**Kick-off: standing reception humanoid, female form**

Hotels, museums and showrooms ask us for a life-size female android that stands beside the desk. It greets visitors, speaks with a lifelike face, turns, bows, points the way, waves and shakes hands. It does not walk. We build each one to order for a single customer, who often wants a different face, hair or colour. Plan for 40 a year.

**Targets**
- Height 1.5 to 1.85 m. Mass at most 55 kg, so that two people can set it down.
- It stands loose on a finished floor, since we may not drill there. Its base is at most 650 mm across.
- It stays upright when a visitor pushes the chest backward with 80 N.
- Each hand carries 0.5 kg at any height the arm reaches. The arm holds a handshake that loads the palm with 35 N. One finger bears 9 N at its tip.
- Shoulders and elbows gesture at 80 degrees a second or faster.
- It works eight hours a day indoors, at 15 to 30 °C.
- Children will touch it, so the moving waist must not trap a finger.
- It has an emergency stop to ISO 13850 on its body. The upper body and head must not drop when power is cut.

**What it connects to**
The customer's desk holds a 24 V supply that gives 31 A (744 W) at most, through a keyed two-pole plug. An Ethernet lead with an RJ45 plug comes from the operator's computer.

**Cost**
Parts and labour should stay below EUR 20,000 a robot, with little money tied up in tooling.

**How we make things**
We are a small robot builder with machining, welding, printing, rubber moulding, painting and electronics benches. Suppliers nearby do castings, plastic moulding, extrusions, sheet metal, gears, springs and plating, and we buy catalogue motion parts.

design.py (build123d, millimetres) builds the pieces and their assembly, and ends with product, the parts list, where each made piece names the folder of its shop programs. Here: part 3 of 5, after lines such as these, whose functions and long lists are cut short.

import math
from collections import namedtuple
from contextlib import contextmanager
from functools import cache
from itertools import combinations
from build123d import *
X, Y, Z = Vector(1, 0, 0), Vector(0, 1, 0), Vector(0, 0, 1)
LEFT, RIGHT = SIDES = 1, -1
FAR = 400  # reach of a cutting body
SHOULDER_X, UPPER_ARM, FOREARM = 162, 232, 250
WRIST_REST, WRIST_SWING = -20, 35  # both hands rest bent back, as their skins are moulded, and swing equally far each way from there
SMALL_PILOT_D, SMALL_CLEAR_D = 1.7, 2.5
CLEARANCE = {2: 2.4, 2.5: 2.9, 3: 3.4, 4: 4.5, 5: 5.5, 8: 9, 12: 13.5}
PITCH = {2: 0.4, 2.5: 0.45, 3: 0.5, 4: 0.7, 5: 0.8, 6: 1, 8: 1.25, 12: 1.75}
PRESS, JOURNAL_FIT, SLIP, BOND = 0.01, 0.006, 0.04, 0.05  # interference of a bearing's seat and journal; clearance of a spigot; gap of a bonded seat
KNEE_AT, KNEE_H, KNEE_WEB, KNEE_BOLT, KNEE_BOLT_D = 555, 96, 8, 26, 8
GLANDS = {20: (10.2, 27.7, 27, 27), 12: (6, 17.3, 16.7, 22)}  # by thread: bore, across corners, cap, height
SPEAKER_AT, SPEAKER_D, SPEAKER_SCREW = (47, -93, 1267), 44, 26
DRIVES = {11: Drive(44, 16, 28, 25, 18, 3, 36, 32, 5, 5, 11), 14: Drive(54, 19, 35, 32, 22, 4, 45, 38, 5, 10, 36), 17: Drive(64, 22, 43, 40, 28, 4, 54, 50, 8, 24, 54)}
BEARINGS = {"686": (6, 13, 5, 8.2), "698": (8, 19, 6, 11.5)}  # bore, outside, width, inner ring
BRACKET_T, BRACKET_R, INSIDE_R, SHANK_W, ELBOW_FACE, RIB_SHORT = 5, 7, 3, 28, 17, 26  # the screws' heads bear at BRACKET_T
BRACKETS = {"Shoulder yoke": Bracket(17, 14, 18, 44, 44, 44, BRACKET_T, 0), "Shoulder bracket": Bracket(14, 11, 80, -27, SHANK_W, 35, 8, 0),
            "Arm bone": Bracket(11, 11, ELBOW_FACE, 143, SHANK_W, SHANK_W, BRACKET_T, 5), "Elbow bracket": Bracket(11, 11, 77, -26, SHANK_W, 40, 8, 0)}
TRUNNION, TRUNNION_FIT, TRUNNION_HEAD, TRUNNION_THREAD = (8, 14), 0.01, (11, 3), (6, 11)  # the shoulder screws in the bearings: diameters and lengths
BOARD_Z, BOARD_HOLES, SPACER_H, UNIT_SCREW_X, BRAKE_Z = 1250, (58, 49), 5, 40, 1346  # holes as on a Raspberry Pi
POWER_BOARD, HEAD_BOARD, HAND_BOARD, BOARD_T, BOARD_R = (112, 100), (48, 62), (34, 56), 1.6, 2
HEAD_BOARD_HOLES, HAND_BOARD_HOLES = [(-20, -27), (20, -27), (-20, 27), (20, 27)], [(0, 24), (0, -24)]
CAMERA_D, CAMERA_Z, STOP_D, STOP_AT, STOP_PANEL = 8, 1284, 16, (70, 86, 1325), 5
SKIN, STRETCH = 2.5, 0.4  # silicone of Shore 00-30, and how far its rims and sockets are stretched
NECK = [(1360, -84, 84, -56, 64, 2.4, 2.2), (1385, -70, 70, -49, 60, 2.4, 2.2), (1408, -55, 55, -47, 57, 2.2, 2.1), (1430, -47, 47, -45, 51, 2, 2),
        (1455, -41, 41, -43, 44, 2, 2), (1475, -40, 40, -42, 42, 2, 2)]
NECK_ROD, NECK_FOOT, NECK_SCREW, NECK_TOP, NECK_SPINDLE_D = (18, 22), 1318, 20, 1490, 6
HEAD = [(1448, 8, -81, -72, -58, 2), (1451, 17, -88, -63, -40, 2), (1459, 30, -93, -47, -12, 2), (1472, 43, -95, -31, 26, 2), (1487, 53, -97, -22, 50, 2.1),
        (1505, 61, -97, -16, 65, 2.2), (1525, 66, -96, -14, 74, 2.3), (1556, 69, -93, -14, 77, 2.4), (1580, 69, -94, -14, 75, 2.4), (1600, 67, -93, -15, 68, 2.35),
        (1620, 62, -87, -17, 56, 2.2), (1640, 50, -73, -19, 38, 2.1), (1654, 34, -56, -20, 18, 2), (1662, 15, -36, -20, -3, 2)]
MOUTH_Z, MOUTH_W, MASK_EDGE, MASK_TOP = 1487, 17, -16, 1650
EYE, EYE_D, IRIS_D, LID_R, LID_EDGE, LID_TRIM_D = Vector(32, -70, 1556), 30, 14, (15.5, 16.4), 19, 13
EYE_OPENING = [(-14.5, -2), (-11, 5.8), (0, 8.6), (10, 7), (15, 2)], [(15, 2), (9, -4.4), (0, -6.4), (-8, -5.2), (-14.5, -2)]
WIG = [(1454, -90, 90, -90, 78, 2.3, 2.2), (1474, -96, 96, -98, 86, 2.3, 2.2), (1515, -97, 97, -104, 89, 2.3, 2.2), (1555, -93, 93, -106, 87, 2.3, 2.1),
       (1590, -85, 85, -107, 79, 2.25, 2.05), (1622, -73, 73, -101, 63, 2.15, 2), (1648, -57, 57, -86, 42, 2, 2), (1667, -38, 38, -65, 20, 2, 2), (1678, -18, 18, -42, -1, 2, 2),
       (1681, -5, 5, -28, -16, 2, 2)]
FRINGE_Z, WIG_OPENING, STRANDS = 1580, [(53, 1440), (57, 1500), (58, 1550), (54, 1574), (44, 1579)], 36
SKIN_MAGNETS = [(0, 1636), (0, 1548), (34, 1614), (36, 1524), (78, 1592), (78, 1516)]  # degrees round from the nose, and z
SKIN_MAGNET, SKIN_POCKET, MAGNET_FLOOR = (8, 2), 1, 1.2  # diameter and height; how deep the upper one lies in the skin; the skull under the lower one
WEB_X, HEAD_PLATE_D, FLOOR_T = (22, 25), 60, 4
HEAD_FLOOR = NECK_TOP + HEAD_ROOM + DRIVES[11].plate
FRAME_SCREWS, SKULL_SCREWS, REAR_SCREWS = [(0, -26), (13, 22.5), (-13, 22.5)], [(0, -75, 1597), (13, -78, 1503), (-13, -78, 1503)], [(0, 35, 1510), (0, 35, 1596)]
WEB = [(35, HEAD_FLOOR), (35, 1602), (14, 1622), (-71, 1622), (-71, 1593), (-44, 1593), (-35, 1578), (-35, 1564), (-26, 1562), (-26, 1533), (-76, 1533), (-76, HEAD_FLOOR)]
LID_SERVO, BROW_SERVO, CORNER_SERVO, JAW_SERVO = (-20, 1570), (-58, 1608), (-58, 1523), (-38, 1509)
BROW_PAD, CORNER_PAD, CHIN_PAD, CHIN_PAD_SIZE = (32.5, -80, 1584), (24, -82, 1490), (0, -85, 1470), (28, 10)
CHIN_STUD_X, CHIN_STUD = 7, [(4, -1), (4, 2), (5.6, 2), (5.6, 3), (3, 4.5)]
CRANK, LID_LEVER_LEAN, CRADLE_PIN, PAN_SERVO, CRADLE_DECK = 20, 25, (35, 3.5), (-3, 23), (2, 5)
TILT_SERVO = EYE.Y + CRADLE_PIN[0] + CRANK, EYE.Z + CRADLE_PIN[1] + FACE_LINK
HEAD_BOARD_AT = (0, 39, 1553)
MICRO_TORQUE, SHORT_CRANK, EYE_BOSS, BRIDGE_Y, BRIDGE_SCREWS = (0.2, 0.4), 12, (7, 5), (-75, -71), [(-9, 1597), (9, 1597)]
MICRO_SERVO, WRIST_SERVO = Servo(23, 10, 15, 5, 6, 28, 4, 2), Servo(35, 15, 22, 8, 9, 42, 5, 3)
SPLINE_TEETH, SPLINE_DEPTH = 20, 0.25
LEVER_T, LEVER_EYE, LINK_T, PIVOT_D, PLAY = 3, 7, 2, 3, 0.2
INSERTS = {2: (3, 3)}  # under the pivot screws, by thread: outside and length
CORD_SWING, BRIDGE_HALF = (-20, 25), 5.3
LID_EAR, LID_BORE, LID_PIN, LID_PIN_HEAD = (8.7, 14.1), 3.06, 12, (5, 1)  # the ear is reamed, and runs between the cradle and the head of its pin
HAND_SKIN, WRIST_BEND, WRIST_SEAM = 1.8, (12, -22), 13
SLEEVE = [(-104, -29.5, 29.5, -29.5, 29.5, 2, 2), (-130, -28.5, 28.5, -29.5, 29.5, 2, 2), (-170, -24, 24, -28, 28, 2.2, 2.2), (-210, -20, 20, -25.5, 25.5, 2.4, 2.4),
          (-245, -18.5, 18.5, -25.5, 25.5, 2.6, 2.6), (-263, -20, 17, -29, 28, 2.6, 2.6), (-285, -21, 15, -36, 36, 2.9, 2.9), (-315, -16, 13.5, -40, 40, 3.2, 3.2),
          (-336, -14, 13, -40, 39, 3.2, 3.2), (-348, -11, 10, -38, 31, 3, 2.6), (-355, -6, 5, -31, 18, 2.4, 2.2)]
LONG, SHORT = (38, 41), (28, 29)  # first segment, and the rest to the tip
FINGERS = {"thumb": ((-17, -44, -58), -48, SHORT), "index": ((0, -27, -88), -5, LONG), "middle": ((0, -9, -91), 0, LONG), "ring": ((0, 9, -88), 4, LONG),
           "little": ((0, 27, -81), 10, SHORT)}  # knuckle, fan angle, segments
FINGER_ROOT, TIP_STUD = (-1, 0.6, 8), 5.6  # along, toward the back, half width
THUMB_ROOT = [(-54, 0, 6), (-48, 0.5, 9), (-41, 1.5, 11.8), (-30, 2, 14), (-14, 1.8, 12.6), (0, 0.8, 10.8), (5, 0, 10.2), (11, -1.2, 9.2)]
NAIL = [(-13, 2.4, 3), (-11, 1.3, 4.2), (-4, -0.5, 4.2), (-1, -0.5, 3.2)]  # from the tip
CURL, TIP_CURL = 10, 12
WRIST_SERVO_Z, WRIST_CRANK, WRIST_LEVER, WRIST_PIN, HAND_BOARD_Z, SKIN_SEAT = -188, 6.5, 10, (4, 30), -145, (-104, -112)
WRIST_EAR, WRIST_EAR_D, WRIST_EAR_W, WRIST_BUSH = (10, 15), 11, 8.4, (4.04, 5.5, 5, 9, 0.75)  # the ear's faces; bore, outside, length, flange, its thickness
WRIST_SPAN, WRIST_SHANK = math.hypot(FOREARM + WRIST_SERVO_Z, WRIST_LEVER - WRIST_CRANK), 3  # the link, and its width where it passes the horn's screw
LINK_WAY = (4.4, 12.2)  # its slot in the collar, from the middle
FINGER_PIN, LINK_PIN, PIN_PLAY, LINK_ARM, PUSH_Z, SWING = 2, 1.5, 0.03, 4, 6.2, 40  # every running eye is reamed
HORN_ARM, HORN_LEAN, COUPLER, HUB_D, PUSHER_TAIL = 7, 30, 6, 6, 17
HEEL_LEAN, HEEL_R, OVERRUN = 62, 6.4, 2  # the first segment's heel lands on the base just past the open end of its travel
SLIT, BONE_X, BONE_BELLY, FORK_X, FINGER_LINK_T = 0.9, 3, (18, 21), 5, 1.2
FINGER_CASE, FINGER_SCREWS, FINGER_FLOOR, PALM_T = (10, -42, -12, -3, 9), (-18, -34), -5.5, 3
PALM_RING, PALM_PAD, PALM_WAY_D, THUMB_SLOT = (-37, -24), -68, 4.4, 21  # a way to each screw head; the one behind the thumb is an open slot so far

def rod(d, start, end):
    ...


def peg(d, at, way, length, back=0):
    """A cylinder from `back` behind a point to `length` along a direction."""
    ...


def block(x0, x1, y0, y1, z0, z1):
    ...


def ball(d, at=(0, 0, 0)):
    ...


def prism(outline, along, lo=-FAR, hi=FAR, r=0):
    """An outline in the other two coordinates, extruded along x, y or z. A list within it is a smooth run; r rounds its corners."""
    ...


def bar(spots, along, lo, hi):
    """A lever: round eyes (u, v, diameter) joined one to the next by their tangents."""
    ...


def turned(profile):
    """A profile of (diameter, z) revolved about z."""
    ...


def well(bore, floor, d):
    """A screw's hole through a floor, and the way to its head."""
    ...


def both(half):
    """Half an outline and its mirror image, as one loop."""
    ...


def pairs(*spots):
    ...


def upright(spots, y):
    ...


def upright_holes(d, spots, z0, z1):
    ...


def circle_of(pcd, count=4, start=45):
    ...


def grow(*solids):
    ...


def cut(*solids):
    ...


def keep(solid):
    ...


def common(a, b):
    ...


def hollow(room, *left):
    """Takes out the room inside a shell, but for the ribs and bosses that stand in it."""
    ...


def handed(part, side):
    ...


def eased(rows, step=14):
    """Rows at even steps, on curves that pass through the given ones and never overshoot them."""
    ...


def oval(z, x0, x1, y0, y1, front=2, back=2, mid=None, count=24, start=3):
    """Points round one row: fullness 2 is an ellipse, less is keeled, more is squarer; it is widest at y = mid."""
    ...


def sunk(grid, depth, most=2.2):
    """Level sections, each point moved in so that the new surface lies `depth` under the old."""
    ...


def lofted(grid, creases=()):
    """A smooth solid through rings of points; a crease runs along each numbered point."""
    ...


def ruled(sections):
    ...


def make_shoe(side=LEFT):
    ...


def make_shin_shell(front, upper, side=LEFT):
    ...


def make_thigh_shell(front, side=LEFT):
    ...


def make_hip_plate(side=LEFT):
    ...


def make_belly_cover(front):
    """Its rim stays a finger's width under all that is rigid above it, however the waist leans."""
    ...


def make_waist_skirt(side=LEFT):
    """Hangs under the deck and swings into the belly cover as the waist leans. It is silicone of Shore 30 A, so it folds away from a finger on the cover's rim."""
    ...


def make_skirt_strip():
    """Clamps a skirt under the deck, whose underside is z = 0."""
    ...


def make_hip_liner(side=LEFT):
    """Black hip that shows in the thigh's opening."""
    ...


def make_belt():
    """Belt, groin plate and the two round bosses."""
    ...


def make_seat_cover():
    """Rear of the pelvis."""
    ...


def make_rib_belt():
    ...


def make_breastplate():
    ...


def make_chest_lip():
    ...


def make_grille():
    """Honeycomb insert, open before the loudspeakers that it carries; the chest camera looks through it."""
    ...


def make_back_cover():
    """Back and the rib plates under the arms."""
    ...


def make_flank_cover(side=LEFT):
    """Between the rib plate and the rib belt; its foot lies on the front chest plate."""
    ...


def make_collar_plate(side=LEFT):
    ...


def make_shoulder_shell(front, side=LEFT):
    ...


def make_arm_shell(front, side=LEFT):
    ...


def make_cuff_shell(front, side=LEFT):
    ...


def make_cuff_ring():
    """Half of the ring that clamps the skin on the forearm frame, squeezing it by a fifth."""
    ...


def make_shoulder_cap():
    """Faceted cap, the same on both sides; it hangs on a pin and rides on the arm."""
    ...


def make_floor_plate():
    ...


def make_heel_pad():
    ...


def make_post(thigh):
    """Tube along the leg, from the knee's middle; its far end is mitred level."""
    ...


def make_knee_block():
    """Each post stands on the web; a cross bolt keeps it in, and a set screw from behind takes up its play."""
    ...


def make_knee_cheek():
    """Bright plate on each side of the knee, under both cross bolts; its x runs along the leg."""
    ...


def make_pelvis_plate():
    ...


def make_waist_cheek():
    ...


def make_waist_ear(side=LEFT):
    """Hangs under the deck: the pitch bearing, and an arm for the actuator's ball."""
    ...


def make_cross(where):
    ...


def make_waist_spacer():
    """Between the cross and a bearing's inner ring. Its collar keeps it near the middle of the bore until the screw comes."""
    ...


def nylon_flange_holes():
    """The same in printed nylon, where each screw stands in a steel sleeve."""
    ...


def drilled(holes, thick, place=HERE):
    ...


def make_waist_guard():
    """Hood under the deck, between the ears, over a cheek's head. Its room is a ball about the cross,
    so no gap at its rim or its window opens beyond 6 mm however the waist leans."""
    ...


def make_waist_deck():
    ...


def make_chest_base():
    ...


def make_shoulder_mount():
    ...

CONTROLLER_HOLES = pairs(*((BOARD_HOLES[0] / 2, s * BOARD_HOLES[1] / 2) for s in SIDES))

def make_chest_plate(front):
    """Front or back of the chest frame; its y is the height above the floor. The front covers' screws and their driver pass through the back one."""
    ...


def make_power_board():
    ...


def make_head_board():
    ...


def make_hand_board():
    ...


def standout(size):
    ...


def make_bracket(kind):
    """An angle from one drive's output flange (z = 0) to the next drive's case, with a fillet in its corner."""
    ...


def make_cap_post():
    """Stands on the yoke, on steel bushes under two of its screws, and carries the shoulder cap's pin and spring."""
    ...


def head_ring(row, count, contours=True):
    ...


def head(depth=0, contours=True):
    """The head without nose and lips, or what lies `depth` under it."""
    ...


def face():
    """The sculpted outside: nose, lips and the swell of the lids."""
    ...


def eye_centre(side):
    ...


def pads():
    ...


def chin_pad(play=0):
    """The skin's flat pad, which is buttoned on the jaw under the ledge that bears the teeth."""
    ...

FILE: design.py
def chin_studs():
    return [Plane(Vector(CHIN_PAD) + X * s * CHIN_STUD_X, z_dir=-Y) * turned([(0, CHIN_STUD[0][1]), *CHIN_STUD, (0, CHIN_STUD[-1][1])]) for s in SIDES]


@cache
def magnet_seats():
    """For each pair of magnets, the plane in which they meet; its z points out of the head."""
    seats = []
    for turn, z in SKIN_MAGNETS:
        for s in SIDES if turn else (LEFT,):
            way = Vector(s * math.sin(math.radians(turn)), -math.cos(math.radians(turn)))
            at, normal = max(head(SKIN).find_intersection_points(Axis((0, MASK_EDGE, z), way)), key=lambda hit: hit[0].dot(way))
            seats.append(Plane(at + normal * (SKIN_POCKET - SKIN_MAGNET[1]), z_dir=normal).location)
    return seats


def at_magnets(d, lo, hi):
    return [seat * rod(d, Z * lo, Z * hi) for seat in magnet_seats()]


def mask_trim():
    return block(-FAR, FAR, -FAR, MASK_EDGE, 1400, MASK_TOP).cut(peg(2 * NECK[-2][2] + 5, (0, 0, 1400), Z, 90))


def make_face_skin():
    with BuildPart() as skin:
        add(face())
        keep(mask_trim())
        for s in SIDES:
            centre = eye_centre(s)
            cut(ball(2 * LID_R[1] + 0.6, centre))
            cut(prism([[(centre.X + s * u, centre.Z + v) for u, v in run] for run in EYE_OPENING], "y", -FAR, centre.Y))
        cut(prism([[(-MOUTH_W, MOUTH_Z - 0.6), (0, MOUTH_Z + 1.2), (MOUTH_W, MOUTH_Z - 0.6)], [(MOUTH_W, MOUTH_Z - 1), (0, MOUTH_Z - 1.4), (-MOUTH_W, MOUTH_Z - 1)]], "y", -FAR, -80))
        cut(*chin_studs(), *at_magnets(SKIN_MAGNET[0] + BOND, -1, SKIN_MAGNET[1]))
        hollow(head(SKIN), chin_pad(), *(peg(4, at - Y * 0.5, -Y, 30) for at in pads()))  # studs for the cords
    return skin.part


def small_well(at, way):
    return Plane(at, z_dir=way) * well(SMALL_CLEAR_D, 3, 4.8)

def make_skull():
    """Front of the skull, under the skin. Each socket holds a magnet, and takes the foot of the skin's, so that the skin can't slide."""
    d, height = SKIN_MAGNET
    with BuildPart() as skull:
        add(head(SKIN + 0.1))
        keep(prism(both([(18, TEETH_TOP), (20, 1503), (90, 1503), (90, 1700)]), "y", -FAR, MASK_EDGE))
        for s in SIDES:
            cut(ball(2 * LID_R[1] + 7, eye_centre(s)), block(s * 26, s * 39, -FAR, -60, EYE.Z, BROW_PAD[2] + 14))
        cut(*at_magnets(d + PLAY, -height, 2 * height))
        cut(*(small_well(at, -Y) for at in SKULL_SCREWS))
        hollow(head(SKIN + 2.1), *(peg(8, at, -Y, 40) for at in SKULL_SCREWS), block(-19, 19, -FAR, -82, TEETH_TOP - 1, TEETH_TOP + 2),
               *at_magnets(d + 3, -height - MAGNET_FLOOR, height))
    return skull.part


def make_rear_cap():
    """Back of the skull, under the wig."""
    with BuildPart() as cap:
        add(head(0, False))
        keep(block(-FAR, FAR, MASK_EDGE + 0.5, FAR, HEAD_FLOOR - 4, 1700))
        cut(*(small_well(at, Y) for at in REAR_SCREWS))
        hollow(head(2, False), *(peg(8, at, Y, 60) for at in REAR_SCREWS))
    return cap.part


def make_wig():
    """Black bob with a fringe; the hair falls straight from the head's widest line."""
    def locks(row):
        ring = oval(*row, count=2 * STRANDS)
        middle = Vector(0, (row[3] + row[4]) / 2, row[0])
        return [middle + (p - middle) * (1 + 0.005 * (-1) ** k) for k, p in enumerate(ring)]
    crown = [row for row in eased(HEAD, 8) if row[0] > EYE.Z + 4]
    rows = [(crown[0][0] - 8 * k, *crown[0][1:]) for k in range(15, 0, -1)] + crown
    with BuildPart() as wig:
        add(lofted([locks(row) for row in eased(WIG, 14)]))
        cut(lofted(sunk([head_ring(row, 12, False) for row in rows], -0.3)))
        cut(prism([[(-x, z) for x, z in WIG_OPENING], [(-WIG_OPENING[-1][0], WIG_OPENING[-1][1]), (0, FRINGE_Z + 1), WIG_OPENING[-1]], WIG_OPENING[::-1]], "y", -FAR, -30))
        cut(prism([(-FAR, 1440), (-FAR, 1561), (-90, 1561), (-80, 1540), (-74, 1500), (-76, 1440)], "x"))
    return wig.part


TEETH_TOP, JAW_TOP = MOUTH_Z + 8, MOUTH_Z - 9


def make_teeth():
    """One row, upper or lower, on its gum; z = 0 is glued."""
    arch = lambda back: [(-16, -84 + back), (-9, -89.5 + back), (0, -91 + back), (9, -89.5 + back), (16, -84 + back)]
    with BuildPart() as teeth:
        add(prism([arch(0), arch(3)[::-1]], "z", 0, 7.5))
        cut(*(block(x - 0.3, x + 0.3, -FAR, 0, 4, 8) for x in (-11.5, -6.5, 0, 6.5, 11.5)))
    return teeth.part


def web_servos():
    """Each servo on the webs: side, its axis (y, z), the way its body runs along y, and whether its spline points outward."""
    return [*((s, at, 1, True) for at in (LID_SERVO, BROW_SERVO, CORNER_SERVO) for s in SIDES), (LEFT, JAW_SERVO, -1, True), (RIGHT, TILT_SERVO, 1, False)]


def placed(at, z, y):
    return Plane(Vector(at), x_dir=Vector(y).cross(Vector(z)), z_dir=Vector(z)).location


def on_web(side, at, way, outward):
    return placed((side * WEB_X[outward], *at), X * (side if outward else -side), Y * way)


def servo_screws(servo):
    return [(0, servo.axis + s * servo.holes / 2) for s in SIDES]


def servo_window(servo, place, thick=3, depth=5.5):
    """A window in a web, with a boss behind each screw where the web is thin."""
    half = servo.length / 2 + 0.2
    grow(*(place * boss for boss in upright_holes(5.6, servo_screws(servo), -depth, 0) if thick < 5))
    cut(place * block(-servo.width / 2 - 0.2, servo.width / 2 + 0.2, servo.axis - half, servo.axis + half, -depth, 1))
    cut(*(place * hole for hole in upright_holes(SMALL_PILOT_D, servo_screws(servo), -depth, 1)))


def make_head_frame():
    """Floor, two webs for the servos and the wall for the board."""
    inner, outer = WEB_X
    rear = WEB[0][0]
    with BuildPart() as frame:
        add(block(-outer, outer, -31, rear, HEAD_FLOOR, HEAD_FLOOR + FLOOR_T))
        grow(*(prism(WEB, "x", s * inner, s * outer) for s in SIDES))
        grow(block(-outer, outer, rear - 4, rear, HEAD_FLOOR, WEB[1][1]), block(-outer, outer, -78, -71, HEAD_FLOOR, HEAD_FLOOR + 8), block(-outer, outer, -71, -64, 1593, 1601))
        grow(*(peg(6, Vector(HEAD_BOARD_AT) + (x, 0, z), -Y, 5) for x, z in HEAD_BOARD_HOLES))
        grow(peg(7, (-inner, *JAW_SERVO), -X, outer - inner), *(peg(6, at, -Y, 7) for at in REAR_SCREWS))
        cut(peg(DRIVES[11].d + 1, (0, 0, HEAD_FLOOR - 1), Z, 54), *upright_holes(CLEARANCE[3], FRAME_SCREWS, HEAD_FLOOR, HEAD_FLOOR + FLOOR_T))
        cut(block(-14, 14, rear - 5, rear + 1, 1520, 1588), block(6, 15, rear - 5, rear + 1, 1506, 1521), block(inner - 1, outer + 1, -30, 10, 1604, 1618),
            *(peg(20, (0, 14, z), X, 30, 30) for z in (1522, 1588)))
        for servo in web_servos():
            servo_window(MICRO_SERVO, on_web(*servo))
        cut(peg(INSERTS[2][0], (-inner + 1, *JAW_SERVO), -X, 6), *(peg(SMALL_PILOT_D, at, Y, 8) for at in upright(BRIDGE_SCREWS, BRIDGE_Y[1])))
        cut(*(peg(SMALL_PILOT_D, at, Y, 12, 7.5) for at in SKULL_SCREWS + REAR_SCREWS), *(peg(SMALL_PILOT_D, Vector(HEAD_BOARD_AT) + (x, 0, z), -Y, 9) for x, z in HEAD_BOARD_HOLES))
    return frame.part


HORN = MICRO_SERVO.above + 1, MICRO_SERVO.above + 1 + LEVER_T  # a lever's two faces above the servo's lugs
LEVER_X = WEB_X[1] + HORN[0], WEB_X[1] + HORN[1]
EYE_LEVER = CRADLE_DECK[0] - HORN[1], CRADLE_DECK[0] - HORN[0]


def make_eye_bridge():
    """Hangs between the eyes and carries the pins of the cradle and the lids."""
    front, rear = BRIDGE_Y
    with BuildPart() as bridge:
        add(prism([(EYE.Y - 3, EYE.Z), (EYE.Y + 4, EYE.Z), (rear + 4, 1592), (front, 1592)], "x", -BRIDGE_HALF, BRIDGE_HALF))
        grow(peg(9, (0, EYE.Y, EYE.Z), X, BRIDGE_HALF, BRIDGE_HALF), block(-14, 14, front, rear, 1590, 1601))
        cut(peg(PIVOT_D + BOND, (0, EYE.Y, EYE.Z), X, 6, 6), peg(SMALL_PILOT_D, SKULL_SCREWS[0], Y, 5), *(peg(SMALL_CLEAR_D, at, Y, 5) for at in upright(BRIDGE_SCREWS, front)))
    return bridge.part


def make_eye_cradle():
    """Tilts about the line through both eye centres, which is its x axis."""
    low, high = CRADLE_DECK
    with BuildPart() as cradle:
        add(prism(both([(EYE.X + 3, 15.5), (EYE.X + 3, 23), (23, 31)]), "z", low, high))
        for s in SIDES:
            grow(bar([(0, 0, 7), (15.5, 3, 4)], "x", s * 5.6, s * 8.6), bar([(s * EYE.X, 0, EYE_BOSS[0]), (s * EYE.X, 18, 4)], "z", -EYE_BOSS[1] / 2, EYE_BOSS[1] / 2))
            cut(peg(INSERTS[2][0], (s * EYE.X, 0, 0), Z, 5, 5))
        grow(bar([(31.5, CRADLE_PIN[1], 3), (*CRADLE_PIN, LEVER_EYE)], "x", -WEB_X[0] + HORN[0], -WEB_X[0] + HORN[1]))
        cut(peg(PIVOT_D + PLAY, (0, 0, 0), X, 10, 10), peg(INSERTS[2][0], (0, *CRADLE_PIN), -X, 20))
        servo_window(MICRO_SERVO, placed((*PAN_SERVO, low), -Z, X))
    return cradle.part


def make_eyeball():
    """A cup that hangs under the cradle's arm, with a lever behind and a seat for the camera."""
    roof = -EYE_BOSS[1] / 2 - PLAY
    with BuildPart() as eye:
        add(ball(EYE_D))
        cut(block(-20, 20, 7, 20, -20, 20), prism([(-4, -4), (4, -4), (11, 8), (-11, 8)], "z", roof, 20))
        grow(bar([(0, 6, 8), (0, CRANK, LEVER_EYE)], "z", *EYE_LEVER))
        cut(peg(IRIS_D, (0, -7, 0), -Y, 10), Plane((0, 0, roof), z_dir=-Z) * well(PIVOT_D + PLAY, 6.5, 5.4), peg(INSERTS[2][0] + BOND, (0, CRANK, 0), -Z, 10), peg(3, (0, 0, 4.5), -Y, 8))
    return eye.part


def make_eye_camera():
    with BuildPart() as camera:
        add(peg(IRIS_D - 0.05, (0, -7, 0), -Y, 10))
        keep(ball(EYE_D))
    return camera.part


def sector(low, high, x0=-30, x1=30):
    """A wedge about the eyes' axis, between two angles above the line of sight."""
    ray = lambda a: (-40 * math.cos(math.radians(a)), 40 * math.sin(math.radians(a)))
    return prism([(0, 0), ray(low), ray((low + high) / 2), ray(high)], "x", x0, x1)


def lid_pin():
    return CRANK * math.sin(math.radians(LID_LEVER_LEAN)), CRANK * math.cos(math.radians(LID_LEVER_LEAN))


@cache
def make_eyelid(side=LEFT):
    """About its eye's centre, 0.5 clear of the ball; it hangs on an ear at the bridge."""
    if side == RIGHT:
        return handed(make_eyelid(LEFT), side)
    inner, outer = LID_R
    y, z = lid_pin()
    with BuildPart() as lid:
        add(ball(2 * outer))
        keep(sector(LID_EDGE, 124, -14.6, 14))
        cut(peg(LID_TRIM_D, (0, 0, 0), -X, outer))  # takes the feather edge off its inner corner
        grow(bar([(0, 0, 7), (3, 8, 6)], "x", *(x - EYE.X for x in LID_EAR)), peg(5, (10 - EYE.X, 3, 8), X, 10))
        grow(bar([(y * 0.55, z * 0.72, 7.2), (y, z, LEVER_EYE)], "x", LEVER_X[0] - EYE.X, LEVER_X[1] - EYE.X))
        cut(ball(2 * inner), peg(LID_BORE, (-EYE.X, 0, 0), X, LID_EAR[1]), peg(INSERTS[2][0] + BOND, (0, y, z), X, 5, 5))
    return lid.part


def make_lashes():
    with BuildPart() as lashes:
        add(ball(2 * LID_R[1] + 5))
        keep(sector(LID_EDGE - 3, LID_EDGE + 4, -11, 11))
        cut(ball(2 * LID_R[1] + 0.06))
    return lashes.part


def make_link(length, servo, shank=None):
    shoulder = servo.pivot + 1
    with BuildPart() as link:
        with BuildSketch():
            with Locations((0, length / 2)):
                SlotCenterToCenter(length, shank or shoulder + 3, rotation=90)
            if shank:
                with Locations((0, 0), (0, length)):
                    Circle((shoulder + 3) / 2)
        extrude(amount=LINK_T)
        drilled([(shoulder + PLAY, [(0, 0), (0, length)])], LINK_T)
    return link.part


def track_pins():
    return [(EYE.X, CRANK), (-EYE.X, CRANK), (PAN_SERVO[0], PAN_SERVO[1] + CRANK)]


def make_track_rod():
    left, right, middle = track_pins()
    with BuildPart() as track:
        add(bar([(*left, 6), (middle[0] + 14, middle[1] - 4, 5), (*middle, 6), (middle[0] - 12, middle[1] - 4, 5), (*right, 6)], "z", 0, LINK_T))
        drilled([(PIVOT_D + PLAY, track_pins())], LINK_T)
    return track.part


JAW_HEEL, JAW_DRIVEN, JAW_IDLER = (-56, JAW_TOP + 1), (LEVER_X[1], LEVER_X[1] + LEVER_T), (-WEB_X[1] - 6.4, -WEB_X[1] - 3.6)


def jaw_screws():
    axis, heel = (Vector(JAW_DRIVEN[1], *at) for at in (JAW_SERVO, JAW_HEEL))
    return axis, axis + (heel - axis).normalized() * SHORT_CRANK


def make_jaw():
    """Screwed to its servo's horn on the left, and on a pivot on the right."""
    with BuildPart() as jaw:
        add(head(SKIN + 1))
        keep(prism([(CHIN_PAD[1] - 4, CHIN_PAD[2] - 5), (-62, CHIN_PAD[2] - 5), (-50, JAW_TOP), (CHIN_PAD[1] - 4, JAW_TOP)], "x"))
        cut(prism([[(-25, -40), (-21, -66), (0, -80), (21, -66), (25, -40)]], "z"), chin_pad(PLAY))
        grow(*(bar([(*JAW_SERVO, 8), (*JAW_HEEL, 7)], "x", *faces) for faces in (JAW_DRIVEN, JAW_IDLER)), *chin_studs())
        cut(*(peg(CLEARANCE[2], at, -X, LEVER_T) for at in jaw_screws()), peg(PIVOT_D + PLAY, (0, *JAW_SERVO), -X, 50))
    return jaw.part


# ---------------------------------------------------------------- Forearm and hand
WRIST_WEB, WRIST_ROOT, WRIST_HUB, LEVER_BOSS_D = 2.5, 6, WRIST_EAR[0] - WRIST_BUSH[-1] - 0.1, 10
WRIST_AT = Pos(0, 0, -FOREARM) * Rot(0, WRIST_REST, 0)
LEVER_PIN = (Rot(0, -WRIST_REST, 0) * Pos(WRIST_LEVER, 0, 0)).position  # in the palm; it stands square to the link at rest
FOREARM_BEAM = [(20, SKIN_SEAT[1] + 2), (17.5, -173), (14.5, -200), (14, WRIST_SEAM - FOREARM)]  # half width between its flanges, z
FLANGE_EDGE = [(18.5, SKIN_SEAT[1]), (17, -140), (15, -173), (15, -200), (14, WRIST_SEAM - FOREARM)]  # half width over their lands, z
COVER_T, COVER_SCREW, COVER_SEAT, COVER_LAP, COVER_LIP, DRIVER_WAY_D = 2, -226, 12, 4, 1.2, 6
WRIST_HORN = WRIST_WEB + WRIST_SERVO.above + 1
WRIST_SERVO_AT = placed((0, WRIST_WEB, WRIST_SERVO_Z), Y, -Z)
HAND_BOARD_AT = placed((0, -WRIST_WEB - 3, HAND_BOARD_Z), -Y, Z)
FOREARM_TOP = -BRACKETS["Elbow bracket"].reach - standout(11)


def between_flanges(play=0):
    return prism(both([(x - play, z) for x, z in FOREARM_BEAM]), "y")


def layer(z0, z1):
    return block(-FAR, FAR, -FAR, FAR, z0, z1)


def make_forearm_frame():
    """An H beam whose flanges follow the skin. A straight way runs from the wrist to each screw on the twist drive;
    the wrist's two bushed ears stand outside these ways."""
    seat_d, (top, foot), seam = 2 * (SLEEVE[0][2] - HAND_SKIN) + 0.3, SKIN_SEAT, WRIST_SEAM - FOREARM
    with BuildPart() as frame:
        add(turned([(0, FOREARM_TOP), (30, FOREARM_TOP), (30, top - 1), (seat_d - 1, top - 1), (seat_d, top - 2), (seat_d, foot + 1), (seat_d - 2, foot), (25.5, foot),
                    (25.5, FOREARM_TOP - BRACKET_T), (0, FOREARM_TOP - BRACKET_T)]))
        grow(common(glove(0, HAND_SKIN + 0.1), prism(both(FLANGE_EDGE), "x").fuse(layer(foot, foot + 1.5))).cut(between_flanges(), layer(-FAR, seam + 1)))
        grow(prism(both([(x + 1, z) for x, z in FOREARM_BEAM]), "y", -WRIST_WEB, WRIST_WEB))
        grow(block(-13, 13, -WRIST_ROOT, WRIST_ROOT, seam - 3, seam + 9), block(-3, 3, 0.3 - COVER_SEAT, COVER_SEAT - 0.3, seam, COVER_SCREW))  # root and rib behind the collar
        grow(common(glove(0, HAND_SKIN + COVER_T + 0.1), layer(foot - COVER_LAP, foot + 0.5)).cut(peg(47, (0, 0, 0), -Z, FAR)), peg(6, (0, 0, COVER_SCREW), Y, COVER_SEAT, COVER_SEAT))  # the covers' seats
        collar = common(glove(0, HAND_SKIN - STRETCH), layer(seam - 3, seam + 3))  # the skins are bonded together over it
        link_way = [block(s * LINK_WAY[0], s * LINK_WAY[1], WRIST_HORN + LEVER_T - 0.5, 30, -FAR, 0) for s in SIDES]
        grow(collar.cut(prism(both([(4, -21.4), (6.5, -15.6)]), "z", r=1), *link_way))  # ways for the leads and the link
        for y0, y1 in (WRIST_EAR, [-y for y in reversed(WRIST_EAR)]):
            grow(bar([(0, -FOREARM, WRIST_EAR_D)], "y", y0, y1), block(-WRIST_EAR_W / 2, WRIST_EAR_W / 2, y0, y1, -FOREARM, seam))
        high, out = swung(WRIST_LEVER, WRIST_SWING)
        cut(*(peg(LEVER_BOSS_D + 1.5, (s * out, 0, high - FOREARM), Y, WRIST_HUB + 0.4, WRIST_HUB + 0.4) for s in SIDES))  # room for the palm's lever
        grow(*(HAND_BOARD_AT * peg(6, (x, y, 0), -Z, 4) for x, y in HAND_BOARD_HOLES))
        drilled(nylon_flange_holes(), BRACKET_T, Pos(0, 0, FOREARM_TOP - BRACKET_T))
        servo_window(WRIST_SERVO, WRIST_SERVO_AT, 2 * WRIST_WEB)
        cut(peg(WRIST_BUSH[1] + BOND, (0, 0, -FOREARM), Y, 20, 20), *(HAND_BOARD_AT * peg(SMALL_PILOT_D, (x, y, 0), -Z, 9) for x, y in HAND_BOARD_HOLES))
        cut(peg(7, (0, -19.5, top), -Z, foot - top + 18), *upright_holes(DRIVER_WAY_D, circle_of(DRIVES[11].out_pcd), -FAR, foot))
        cut(*(peg(SMALL_PILOT_D, (0, s * COVER_SEAT, COVER_SCREW), -Y * s, 8) for s in SIDES))
    return frame.part


def make_forearm_cover():
    """Carries the skin between the frame's flanges, in front and behind; its lips keep it in line, and it is relieved for the wrist's crank and link."""
    seat, lips = (0, COVER_SEAT, COVER_SCREW), layer(-FAR, SKIN_SEAT[1] - COVER_LAP - 0.3).cut(between_flanges(0.3 + COVER_LIP))
    with BuildPart() as cover:
        add(glove(0, HAND_SKIN + 0.1))
        keep(common(between_flanges(0.3), block(-FAR, FAR, COVER_SEAT, FAR, WRIST_SEAM + 3.3 - FOREARM, SKIN_SEAT[1] - 0.3)))
        cut(small_well(seat, Y), *(block(s * 5, s * 20, 0, WRIST_HORN + LEVER_T + deep, z, WRIST_SERVO_Z + 11) for s in SIDES for deep, z in ((2.8, -FAR), (4.2, WRIST_SERVO_Z - 11))))
        hollow(glove(0, HAND_SKIN + COVER_T + 0.1), peg(7, seat, Y, 20), lips)
    return cover.part


def knuckle(finger):
    """A finger's own axes: x along the knuckle pin, y along the finger, z toward its back."""
    at, fan, _ = FINGERS[finger]
    along = Vector(0, math.sin(math.radians(fan)), -math.cos(math.radians(fan)))
    return placed(at, X.cross(-along) if finger == "thumb" else X, along)


@cache
def make_palm(side=LEFT):
    if side == RIGHT:
        return handed(make_palm(LEFT), side)
    back = FINGER_FLOOR - PALM_T
    with BuildPart() as palm:
        add(prism([(-12, -12), (14, -12), (27, -36), (31, -68), (14, -77), (-14, -80), (-32, -77), (-30, -40)], "x", back, FINGER_FLOOR, r=3))
        grow(block(back, 5, -12, WRIST_HORN + LEVER_T, -20, -13))
        grow(bar([(-1.5, -14, 12.6), (0, 0, 12), (LEVER_PIN.X, LEVER_PIN.Z, LEVER_BOSS_D)], "y", -WRIST_HUB, WRIST_HUB))
        grow(prism([(0, 0), (LEVER_PIN.X + 2, LEVER_PIN.Z - 3), (4, -16), (0, -16)], "y", -WRIST_HUB, WRIST_HUB))
        grow(*(prism([(back, -19), (5, -19), (FINGER_FLOOR, -38), (back, -38)], "y", y, y + 3) for y in (-11, 10)))  # gussets
        grow(knuckle("thumb") * block(-5, 5, FINGER_CASE[1], FINGER_CASE[2], back, FINGER_FLOOR),
             common(knuckle("thumb") * block(-11, 11, FINGER_CASE[1], FINGER_CASE[2], back, FINGER_FLOOR), block(-17, FINGER_FLOOR, -FAR, FAR, -FAR, FAR)))
        outside, inside = (Pos(0, 0, FOREARM) * glove(0, HAND_SKIN + PLAY + depth) for depth in (0, COVER_T))
        shell = common(outside, layer(*PALM_RING).fuse(block(-FAR, FINGER_FLOOR, -FAR, FAR, PALM_PAD, PALM_RING[1]))).cut(inside.cut(block(back, FINGER_FLOOR, -FAR, FAR, -FAR, FAR)))
        grow(shell.cut(knuckle("thumb") * block(FINGERS["thumb"][0][0] - back, 12, FINGER_CASE[1] - 3, FAR, FINGER_FLOOR, FAR)))  # carries the skin round the heel and under the palm
        cut(peg(WRIST_PIN[0] + BOND, (0, 0, 0), Y, 20, 20), peg(NECK_SPINDLE_D + BOND, LEVER_PIN, Y, 20, 20))
        for finger in FINGERS:
            cut(*(knuckle(finger) * peg(CLEARANCE[2], (0, y, FINGER_FLOOR), -Z, PALM_T + 0.1) for y in FINGER_SCREWS))
            cut(*(knuckle(finger) * peg(PALM_WAY_D, (0, y, back), -Z, 70) for y in FINGER_SCREWS))
        cut(knuckle("thumb") * block(-6, 6, FINGER_SCREWS[1] - PALM_WAY_D / 2, FINGER_SCREWS[1] + PALM_WAY_D / 2, back - THUMB_SLOT, back))
    return palm.part


def swung(radius, angle):
    return radius * math.sin(math.radians(angle)), radius * math.cos(math.radians(angle))


BASE_LINK_PIN = swung(LINK_ARM, 180 + SWING)
TIP_LINK_PIN = swung(LINK_ARM, CURL - SWING - TIP_CURL)
HORN_PIN = swung(HORN_ARM, -HORN_LEAN)
CRANK_PIN = swung(HORN_ARM, CURL - HORN_LEAN)
PUSH_PIN = CRANK_PIN[0] - math.sqrt(COUPLER ** 2 - (CRANK_PIN[1] - PUSH_Z) ** 2), PUSH_Z


def make_finger_base():
    """A channel round the actuator's nose, with the knuckle's fork and a saddle that stops the finger."""
    width, rear, front, floor, _ = FINGER_CASE
    inner, outer = (swung(r, -HEEL_LEAN - OVERRUN) for r in (HUB_D / 2 + 0.9, HEEL_R + 0.6))
    with BuildPart() as base:
        add(block(-FORK_X, FORK_X, rear, front + 4, FINGER_FLOOR, floor))
        for s in SIDES:
            grow(bar([(0, 0, 5.6), (*BASE_LINK_PIN, 4.2), (front + 3, -3, 5)], "x", s * (BONE_X + PLAY), s * FORK_X))
            grow(prism([(front - 14, FINGER_FLOOR), (-5, FINGER_FLOOR), (-5, 1), (outer[0], outer[1]), (front - 9, outer[1]), (front - 14, floor)], "x", s * width / 2, s * (width / 2 + 1.2)))
        grow(prism([(front, FINGER_FLOOR), (-5, FINGER_FLOOR), (-5, -1), inner, outer, (front, outer[1])], "x", -FORK_X, FORK_X))
        cut(peg(FINGER_PIN + BOND, (0, 0, 0), X, 8, 8), peg(LINK_PIN + BOND, (0, *BASE_LINK_PIN), X, 8, 8), *upright_holes(CLEARANCE[2], [(0, y) for y in FINGER_SCREWS], FINGER_FLOOR, floor))
    return base.part


def make_finger_bone(length):
    """First segment: two deep cheeks, with a horn for the coupler, a heel under it, and a belly that the skin grips."""
    (_, back, half), (y, z) = FINGER_ROOT, HORN_PIN
    grip = half - HAND_SKIN + 0.1
    section = oval(0, -grip, grip, back - 1.1 * grip, back + 1.1 * grip, 2.5, 2.5, count=16, start=0)
    cheek = [(0, -2.1), (4, -2.1), (8, -3.4), (length - 7, -3.4), (length, -2.8), (length, 2), (length - 4.5, 2), (length - 8, 4.6), (8, 4.6), (y, z + 0.6), (y - 2.1, z),
             swung(HEEL_R, -HEEL_LEAN), swung(2, -HEEL_LEAN)]
    with BuildPart() as bone:
        add(prism(cheek, "x", -BONE_X, BONE_X))
        grow(*(peg(d, (0, *at), X, BONE_X, BONE_X) for d, at in ((HUB_D, (0, 0)), (HUB_D, (length, 0)), (4.6, HORN_PIN))))
        grow(prism([[(p.X, p.Y) for p in (*section, section[0])]], "y", *BONE_BELLY))
        cut(block(-SLIT, SLIT, -20, 60, -10, 10).cut(*(block(-5, 5, *BONE_BELLY, *span) for span in ((4.1, 10), (-10, -2.8)))))
        cut(*(peg(FINGER_PIN + PIN_PLAY, (0, y, 0), X, 8, 8) for y in (0, length)), peg(LINK_PIN + BOND, (0, *HORN_PIN), X, 8, 8))
    return bone.part


def tip_line(length):
    """Along the outer segments: y, z and the skin's half width."""
    return [(0.28 * length, 0.3, 7.5), (0.5 * length, -0.6, 7.1), (length - 11, -2, 6.8), (length - 4, -2.8, 5.8)]


def make_finger_tip(length):
    *line, (y, z, _) = tip_line(length)
    with BuildPart() as tip:
        add(ruled([[(x, y, z + v) for x, v in both([(half - 4.2, 3 - half), (half - 2.8, -1), (half - 2.8, 1), (half - 4.2, half - 3)])] for y, z, half in [(5.5, 0.3, 7.8), *line]]))
        grow(*(bar([(*TIP_LINK_PIN, 4), (0, 0, 5.6), (7, 0.3, 5)], "x", s * (BONE_X + PLAY), s * FORK_X) for s in SIDES), peg(TIP_STUD + STRETCH, (0, y, line[-1][1]), -Y, y - line[-1][0] + 1))
        cut(peg(FINGER_PIN + BOND, (0, 0, 0), X, 8, 8), peg(LINK_PIN + BOND, (0, *TIP_LINK_PIN), X, 8, 8))
    return tip.part


def middle_joint(length):
    return Rot(-CURL, 0, 0) * Pos(0, length, 0) * Rot(-TIP_CURL, 0, 0)


def link_ends(length):
    return Vector(0, *BASE_LINK_PIN), (middle_joint(length) * Pos(0, *TIP_LINK_PIN)).position


def finger_span(length):
    start, end = link_ends(length)
    return (end - start).length


def make_finger_link(span):
    with BuildPart() as link:
        with BuildSketch():
            Rectangle(2, span, align=(Align.CENTER, Align.MIN))
            with Locations((0, 0), (0, span)):
                Circle(1.7)
        extrude(amount=FINGER_LINK_T)
        drilled([(LINK_PIN + PIN_PLAY, [(0, 0), (0, span)])], FINGER_LINK_T)
    return link.part


def tip_way():
    return (Rot(-CURL - TIP_CURL, 0, 0) * Pos(Y)).position


def digit(rows):
    """A finger's body along y, through rows of y, z and half width."""
    return Rot(90, 0, 0) * lofted([oval(-y, -half, half, z - 1.1 * half, z + 1.1 * half, 2.5, 2.5, count=16) for y, z, half in eased(rows, 3)][::-1])


def finger_rows(first, rest):
    y, z, half = FINGER_ROOT
    stations = [(Rot(-CURL, 0, 0) * Pos(0, along, z), half + more) for along, more in ((y - 3, 0), (6, 0), (14, -0.1), (0.68 * first, -0.3))]
    stations += [(middle_joint(first) * Rot(TIP_CURL / 2, 0, 0) * Pos(0, 0, 0.9), half)] + [(middle_joint(first) * Pos(0, y, z), half) for y, z, half in tip_line(rest)]
    return [(place.position.Y, place.position.Z, half) for place, half in stations]


def make_finger_skin(first, rest):
    rows = finger_rows(first, rest)
    y, z, half = rows[-1]
    end = [(y + half * math.sin(a), z - 0.5 * half * math.sin(a), half * math.cos(a)) for a in (0.5, 0.95, 1.3)]
    (grip, height, _), (stud, _, _) = tip_line(rest)[-2:]
    with BuildPart() as skin:
        add(digit(rows + end))
        grow(middle_joint(first) * digit([(rest + along, z, half) for along, z, half in NAIL]))
        room = digit([(y, z, half - HAND_SKIN) for y, z, half in rows]).cut(middle_joint(first) * block(-20, 20, grip + 0.3, 60, -20, 20))
        cut(room.fuse(middle_joint(first) * peg(TIP_STUD - 0.1, (0, stud + 0.3, height), -Y, 10)))
        cut(Rot(-CURL, 0, 0) * prism([(FINGER_ROOT[0], 20), (FINGER_ROOT[0], 5), (7, -3), (8, -20), (-20, -20), (-20, 20)], "x"))
    return skin.part


@cache
def glove(bend=0, depth=0):
    """Forearm and palm as left ones, with the wrist bent by an angle."""
    grid = sunk([oval(*row) for row in eased(SLEEVE[::-1], 12)], depth)
    rings = []
    for ring in grid[math.ceil(depth / 2):]:
        t = min(max((WRIST_BEND[0] - FOREARM - ring[0].Z) / (WRIST_BEND[0] - WRIST_BEND[1]), 0), 1)
        turn = Pos(0, 0, -FOREARM) * Rot(0, bend * t * t * (3 - 2 * t), 0) * Pos(0, 0, FOREARM)
        rings.append([(turn * Pos(p)).position for p in ring])
    return lofted(rings)


@cache
def mitten(depth=0):
    """The glove at rest, with the ball of the thumb."""
    rows = THUMB_ROOT[1:-1] if depth else THUMB_ROOT
    return glove(WRIST_REST, depth).fuse(WRIST_AT * knuckle("thumb") * digit([(y, z, half - depth) for y, z, half in rows]))


def hand_room():
    """The inside, and a socket for each finger."""
    y, z, half = FINGER_ROOT
    socket = Rot(-CURL, 0, 0) * digit([(y - 1, z, half + BOND), (24, z, half + BOND)])
    return mitten(HAND_SKIN).fuse(*(WRIST_AT * knuckle(finger) * socket for finger in FINGERS))


def make_forearm_skin():
    with BuildPart() as skin:
        add(glove())
        cut(block(-FAR, FAR, -FAR, FAR, -FAR, WRIST_SEAM - FOREARM), glove(0, HAND_SKIN))
    return skin.part


@cache
def make_hand_skin(side=LEFT):
    """Moulded with the wrist in the middle of its travel. 
    moulded in pieces so that its cores draw, and bonded at the wrist and the knuckles."""
    if side == RIGHT:
        return handed(make_hand_skin(LEFT), side)
    with BuildPart() as skin:
        add(mitten())
        cut(hand_room(), block(-FAR, FAR, -FAR, FAR, WRIST_SEAM - FOREARM, 0))
    return skin.part


# ---------------------------------------------------------------- Bought parts, drawn to their sizes
def make_screw(kind, d, length):
    """Its origin is the middle of the face that bears on the work, or of a countersunk head's flat top."""
    cap = {2: 3.8, 2.5: 4.5, 3: 5.5, 4: 7, 5: 8.5, 8: 13}.get(d)
    head = {"Screw": [(cap, 0), (cap, d)], "Countersunk screw": [(2.24 * d, 0)], "Tapping screw": [(1.9 * d, 0), (1.9 * d, 0.48 * d), (1.24 * d, 0.83 * d)]}[kind]
    top, neck = head[-1][1], -0.62 * d if kind == "Countersunk screw" else 0
    point = [(0.2 * d, -length), (d, 0.8 * d - length)] if kind == "Tapping screw" else [(0.76 * d, -length), (d, 0.12 * d - length)]
    with BuildPart() as screw:
        add(turned([(0, -length), *point, (d, neck), *head, (0, top)]))
        cut(prism(circle_of(0.9 * d, 6, 0), "z", top - 0.5 * d, top))
    return screw.part


def make_pivot_screw(d, shoulder):
    end = -shoulder - LEVER_T
    with BuildPart() as screw:
        add(turned([(0, end), (d - 0.4, end), (d, end + 0.2), (d, -shoulder), (d + 1, -shoulder), (d + 1, 0), (d + 3, 0), (d + 3, 1.4), (0, 1.4)]))
        cut(prism(circle_of(0.9 * d, 6, 0), "z", 0.2, 2))
    return screw.part


def make_trunnion():
    (d, length), (head_d, head_t), (thread, reach) = TRUNNION, TRUNNION_HEAD, TRUNNION_THREAD
    shoulder, end = d - TRUNNION_FIT, -length - reach
    with BuildPart() as screw:
        add(turned([(0, end), (thread - 1.2, end), (thread, end + 0.6), (thread, -length), (shoulder - 1, -length), (shoulder, 0.5 - length), (shoulder, 0), (head_d, 0),
                    (head_d, head_t - 0.4), (head_d - 0.8, head_t), (0, head_t)]))
        cut(prism(circle_of(4.6, 6, 0), "z", 0.5, head_t))
    return screw.part


def make_dowel(d, length):
    with BuildPart() as dowel:
        add(turned([(0, 0), (0.8 * d, 0), (d, 0.1 * d), (d, length - 0.1 * d), (0.8 * d, length), (0, length)]))
    return dowel.part


def make_magnet(d, height):
    with BuildPart() as magnet:
        Cylinder(d / 2, height, align=(Align.CENTER, Align.CENTER, Align.MIN))
    return magnet.part


def make_lid_pin():
    head_d, head_t = LID_PIN_HEAD
    with BuildPart() as pin:
        add(turned([(0, -LID_PIN), (PIVOT_D - 0.6, -LID_PIN), (PIVOT_D, 0.3 - LID_PIN), (PIVOT_D, 0), (head_d, 0), (head_d, head_t), (0, head_t)]))
    return pin.part


def make_set_screw(d, length):
    with BuildPart() as screw:
        add(turned([(0, -length), (0.85 * d, -length), (d, 0.6 - length), (d, 0), (0, 0)]))
        cut(prism(circle_of(0.58 * d, 6, 0), "z", -0.78 * d, 0))
    return screw.part


def make_bush(bore, outside, length, flange_d, flange_t):
    with BuildPart() as bush:
        add(turned([(bore, 0), (outside, 0), (outside, length), (flange_d, length), (flange_d, length + flange_t), (bore, length + flange_t)]))
    return bush.part


def make_nut():
    with BuildPart() as nut:
        add(prism(circle_of(15, 6, 0), "z", 0, 6.8))
        keep(turned([(0, 0), (13, 0), (15.2, 0.88), (15.2, 5.92), (13, 6.8), (0, 6.8)]))
        grow(turned([(0, 6.8), (12.2, 6.8), (12.2, 8.3), (10.4, 9.2), (0, 9.2)]))
        cut(peg(KNEE_BOLT_D, (0, 0, 0), Z, 10))
    return nut.part


def make_bearing_ring(size, outer):
    """The balls are drawn as a rib of the outer ring, in the inner one's raceway."""
    bore, outside, width, inner = BEARINGS[size]
    play = 0.1 * outer
    race = [(inner + play, 0), (inner + play, (width - 1.2 + play) / 2), (inner - 0.8 + play, (width - 0.8 + play) / 2)]
    with BuildPart() as part:
        add(turned([*race, *((d, width - z) for d, z in reversed(race)), *((outside if outer else bore, z) for z in (width, 0))]))
    return part.part

def make_jack_case(jack):
    """A screw actuator stands on its lower ball, whose bolt runs along x."""
    with BuildPart() as case:
        add(peg(jack.eye, (0, 0, 0), X, jack.eye_w / 2, jack.eye_w / 2))
        grow(turned([(0, 3), (jack.eye_w - 0.1, 3), (jack.eye_w - 0.1, jack.eye / 2 + 2), (jack.case_d - 2, jack.case_from), (jack.case_d, jack.case_from + 1), (jack.case_d, jack.case_to - 2),
                     (jack.case_d - 4, jack.case_to), (0, jack.case_to)]))
        if jack.motor:
            d, length = jack.motor
            beside, gears = (jack.case_d + d) / 2 - 1, jack.case_from + 14
            grow(bar([(0, 0, jack.case_d + 1), (0, beside, d + 1)], "z", jack.case_from + 1, gears), peg(d, (0, beside, gears), Z, length))
        cut(ball(jack.ball + 0.1), peg(jack.rod_d + 0.1, (0, 0, jack.case_to), -Z, 2 * jack.stroke + 12))
    return case.part


def make_jack_rod(jack):
    with BuildPart() as push:
        add(peg(jack.eye, (0, 0, 0), X, jack.eye_w / 2, jack.eye_w / 2))
        tail = jack.case_to - jack.length - jack.stroke - 8
        grow(turned([(0, -3), (jack.eye_w - 0.1, -3), (jack.eye_w - 0.1, -jack.eye / 2 - 3), (jack.rod_d, -jack.eye / 2 - 6), (jack.rod_d, tail), (0, tail)]))
        cut(ball(jack.ball + 0.1))
    return push.part


def make_jack_ball(jack):
    """With a cone spacer on each side, which its bolt clamps."""
    neck, foot = jack.bore + 1.5, 2 * jack.bore
    half = [(neck, jack.ball / 2), (foot, (jack.ball / 2 + jack.reach) / 2), (foot, jack.reach), (0, jack.reach)]
    with BuildPart() as stud:
        add(ball(jack.ball))
        grow(Rot(0, 90, 0) * turned([*((d, -z) for d, z in reversed(half)), *half]))
        cut(peg(jack.bore + 0.1, (0, 0, 0), X, 20, 20))
    return stud.part


def make_servo_case(servo):
    """Its lugs lie on z = 0, and its spline is the z axis."""
    half = servo.width / 2
    with BuildPart() as case:
        add(block(-half, half, servo.axis - servo.length / 2, servo.axis + servo.length / 2, -servo.below, servo.above))
        grow(block(-half, half, servo.axis - servo.holes / 2 - 2.2, servo.axis + servo.holes / 2 + 2.2, 0, 1.5))
        cut(peg(servo.spline + 0.1, (0, 0, servo.above), -Z, 5), *upright_holes(2.4, servo_screws(servo), 0, 1.5))
    return case.part


def serration(d, lo, hi):
    tips, roots = circle_of(d, SPLINE_TEETH, 0), circle_of(d - 2 * SPLINE_DEPTH, SPLINE_TEETH, 180 / SPLINE_TEETH)
    return prism([point for tooth in zip(tips, roots) for point in tooth], "z", lo, hi)


def make_servo_spline(servo):
    with BuildPart() as spline:
        add(serration(servo.spline - SLIP, servo.above + 0.5, servo.above + LEVER_T))
        grow(rod(servo.spline, (0, 0, servo.above - 4.9), (0, 0, servo.above + 0.5)))
        cut(peg(2, (0, 0, servo.above + LEVER_T), -Z, 5.5))
    return spline.part


def make_crank(servo, length):
    """A servo's own horn: the spline's socket has a roof, on which its screw bears."""
    with BuildPart() as crank:
        add(bar([(0, 0, servo.spline + 4), (0, length, servo.pivot + 3.6)], "z", 0, LEVER_T))
        drilled([(2.2, [(0, 0)]), (servo.pivot, [(0, length)])], LEVER_T)
        cut(serration(servo.spline, 0, LEVER_T - 1))
    return crank.part


def make_finger_motor():
    """Gearmotor, screw housing and potentiometer."""
    width, rear, front, floor, top = FINGER_CASE
    with BuildPart() as motor:
        add(prism([(-width / 2, floor), (width / 2, floor), (width / 2, top - 2), (width / 2 - 2, top), (2 - width / 2, top), (-width / 2, top - 2)], "y", rear, front))
        cut(block(-0.85, 0.85, front - PUSHER_TAIL - 3.5, front, PUSH_Z - 1.55, PUSH_Z + 1.55), *upright_holes(2, [(0, y) for y in FINGER_SCREWS], floor, floor + 3.5))
    return motor.part


def make_finger_pusher():
    """The actuator's rod, with a clevis."""
    with BuildPart() as pusher:
        add(bar([(FINGER_CASE[2] - PUSHER_TAIL, PUSH_Z, 3), (*PUSH_PIN, 3)], "x", -0.8, 0.8))
        grow(bar([(PUSH_PIN[0] - 0.8, PUSH_Z, 3), (*PUSH_PIN, 3)], "x", -BONE_X, BONE_X))
        cut(block(-0.7, 0.7, PUSH_PIN[0] - 1.85, 0, 0, 10), peg(LINK_PIN + BOND, (0, *PUSH_PIN), X, 5, 5))
    return pusher.part


def make_speaker():
    with BuildPart() as speaker:
        add(bar([(0, -SPEAKER_SCREW, 8), (0, 0, SPEAKER_D), (0, SPEAKER_SCREW, 8)], "z", 0, 1.5))
        grow(turned([(0, 1), (SPEAKER_D - 4, 1), (24, 10), (26, 10), (26, 19), (0, 19)]))
        cut(turned([(0, 4), (10, 6), (SPEAKER_D - 8, 0), (0, 0)]), *upright_holes(SMALL_CLEAR_D, [(0, s * SPEAKER_SCREW) for s in SIDES], 0, 2))
    return speaker.part


def make_controller():
    with BuildPart() as computer:
        add(block(-32.5, 52.5, -28, 28, 0, BOARD_T))
        grow(block(32.5, 52.5, -26, 26, BOARD_T, 15), block(-16, 12, -16, 14, BOARD_T, 12), block(-24, 24, 22, 27, BOARD_T, 10))
        drilled([(3.2, CONTROLLER_HOLES)], BOARD_T)
    return computer.part


def make_potted_unit(height):
    with BuildPart() as unit:
        add(block(-UNIT_SCREW_X - 4, UNIT_SCREW_X + 4, -8, 8, 0, 2))
        grow(block(-UNIT_SCREW_X + 6, UNIT_SCREW_X - 6, -19, 19, 0, height))
        drilled([(CLEARANCE[3], pairs((UNIT_SCREW_X, 0)))], 2)
    return unit.part


def make_stop_button():
    with BuildPart() as button:
        add(turned([(0, -30), (14, -30), (14, -16), (STOP_D, -16), (STOP_D, 0), (22, 0), (22, 4), (14, 4), (14, 9), (29, 9), (29, 14), (22, 18), (0, 19)]))
    return button.part


def make_panel_nut():
    with BuildPart() as nut:
        add(prism(circle_of(21.9, 6, 0), "z", 0, 3))
        cut(peg(STOP_D, (0, 0, 0), Z, 3))
    return nut.part


def make_gland(thread):
    bore, corners, cap, height = GLANDS[thread]
    neck = thread - 0.8
    with BuildPart() as gland:
        add(turned([(bore, -8), (thread, -8), (thread, 0), (neck, 0), (neck, 5.5), (cap, 5.5), (cap, height - 6), (neck, height), (bore, height)]))
        grow(prism(circle_of(corners, 6, 0), "z", 0, 3.5).cut(peg(bore, (0, 0, 0), Z, 4)))
    return gland.part


def make_tether_clip(d):
    centre = d / 2 + 7, 0, d / 2 + 2
    with BuildPart() as clip:
        add(block(-5, centre[0], -5, 5, 0, 1.5))
        grow(peg(d + 3.8, centre, Y, 5, 5))
        cut(peg(d, centre, Y, 6, 6), peg(CLEARANCE[4], (0, 0, 0), Z, 2))
    return clip.part


# ---------------------------------------------------------------- The pieces
ALU, HARD_ALU, SHEET_ALU, STEEL, NYLON = "aluminium 6061-T6", "aluminium 7075-T6", "aluminium 5052-H32", "mild steel S235", "PA12"
SILVER, PALE, GREY, BLACK, FLESH = "#9a9da2 metallic chrome paint", "#dcdee0 paint", "#a9abb0 paint", "#141416 paint", "#e9b896 plastic"
DARK_METAL, BRIGHT_METAL, RAW_NYLON = "#1c1c1f anodised", "#c8cacd anodised", "#e8e6e0 plastic"
PIECES, SHAPES, HANDED = {}, {}, set()


def made(name, material, finish, make, *sizes):
    PIECES[name] = {"folder": name.lower().replace(" ", "_"), "material": material, "finish": finish, **({"inside": BLACK} if finish == SILVER else {})}
    SHAPES[name] = make, sizes


def pair(name, material, finish, make, *sizes):
    HANDED.add(name)
    for side in SIDES:
        made(f"{name} {side_name(side)}", material, finish, make, *sizes, side)


def bought(name, label, make, *sizes, **facts):
    PIECES[name] = {"bought": label, **facts}
    SHAPES[name] = make, sizes


def side_name(side):
    return "left" if side == LEFT else "right"


def threads(d, spots, z0, z1, male=False, pitch=None):
    return [{"male": male, "d": d, "pitch": pitch or PITCH[d], "from": [x, y, z0], "to": [x, y, z1]} for x, y in spots]


made("Floor plate", STEEL, "#3a3836 paint", make_floor_plate)
made("Heel pad", STEEL, "blackened steel", make_heel_pad)
made("Shin post", STEEL, "blackened steel", make_post, False)
made("Thigh post", STEEL, "blackened steel", make_post, True)
made("Pelvis plate", STEEL, "blackened steel", make_pelvis_plate)
made("Knee block", ALU, DARK_METAL, make_knee_block)
made("Knee cheek", SHEET_ALU, BRIGHT_METAL, make_knee_cheek)
pair("Shoe", NYLON, SILVER, make_shoe)
for half, front in (("front", True), ("back", False)):
    pair(f"Ankle {half}", NYLON, SILVER, make_shin_shell, front, False)
    pair(f"Shin {half}", NYLON, SILVER, make_shin_shell, front, True)
    pair(f"Thigh {half}", NYLON, SILVER, make_thigh_shell, front)
pair("Hip plate", NYLON, SILVER, make_hip_plate)
made("Belly front", NYLON, BLACK, make_belly_cover, True)
made("Belly back", NYLON, BLACK, make_belly_cover, False)
pair("Waist skirt", "silicone", "#141416 plastic", make_waist_skirt)
made("Skirt strip", NYLON, RAW_NYLON, make_skirt_strip)
pair("Hip liner", NYLON, BLACK, make_hip_liner)
made("Belt", NYLON, "#c4c6c9 paint", make_belt)
made("Seat cover", NYLON, SILVER, make_seat_cover)
made("Rib belt", NYLON, GREY, make_rib_belt)
made("Waist cheek", STEEL, "blackened steel", make_waist_cheek)
pair("Waist ear", ALU, DARK_METAL, make_waist_ear)
made("Waist cross", ALU, DARK_METAL, make_cross, "waist")
made("Waist spacer", "stainless steel 303", "stainless steel", make_waist_spacer)
made("Waist guard", NYLON, BLACK, make_waist_guard)
made("Waist deck", ALU, DARK_METAL, make_waist_deck)
made("Chest base", ALU, DARK_METAL, make_chest_base)
made("Shoulder mount", ALU, DARK_METAL, make_shoulder_mount)
made("Chest plate", STEEL, "blackened steel", make_chest_plate, True)
made("Back plate", STEEL, "blackened steel", make_chest_plate, False)
made("Breastplate", NYLON, SILVER, make_breastplate)
made("Chest lip", NYLON, SILVER, make_chest_lip)
made("Grille", NYLON, BLACK, make_grille)
made("Back cover", NYLON, SILVER, make_back_cover)
pair("Flank cover", NYLON, SILVER, make_flank_cover)
pair("Collar plate", NYLON, "#c4c6c9 paint", make_collar_plate)
made("Power board", "FR4", "green", make_power_board)
made("Head board", "FR4", "green", make_head_board)
made("Hand board", "FR4", "green", make_hand_board)
for kind in BRACKETS:
    made(kind, HARD_ALU, DARK_METAL, make_bracket, kind)
made("Cap post", NYLON, BLACK, make_cap_post)
made("Shoulder cap", NYLON, PALE, make_shoulder_cap)
for half, front in (("front", True), ("back", False)):
    pair(f"Shoulder shell {half}", NYLON, SILVER, make_shoulder_shell, front)
    pair(f"Arm shell {half}", NYLON, SILVER, make_arm_shell, front)
    pair(f"Cuff {half}", NYLON, "#77797d metallic chrome paint", make_cuff_shell, front)
made("Cuff ring", NYLON, BLACK, make_cuff_ring)
made("Forearm frame", NYLON, RAW_NYLON, make_forearm_frame)
made("Forearm cover", NYLON, RAW_NYLON, make_forearm_cover)
made("Wrist link", "stainless steel 304", "stainless steel", make_link, WRIST_SPAN, WRIST_SERVO, WRIST_SHANK)
pair("Palm", NYLON, RAW_NYLON, make_palm)
made("Finger base", NYLON, RAW_NYLON, make_finger_base)
for reach, (first, rest) in (("long", LONG), ("short", SHORT)):
    made(f"Finger bone {reach}", NYLON, RAW_NYLON, make_finger_bone, first)
    made(f"Finger tip {reach}", NYLON, RAW_NYLON, make_finger_tip, rest)
    made(f"Finger skin {reach}", "silicone", FLESH, make_finger_skin, first, rest)
    made(f"Finger link {reach}", "stainless steel 304", "stainless steel", make_finger_link, finger_span(first))
made("Finger coupler", "stainless steel 304", "stainless steel", make_finger_link, COUPLER)
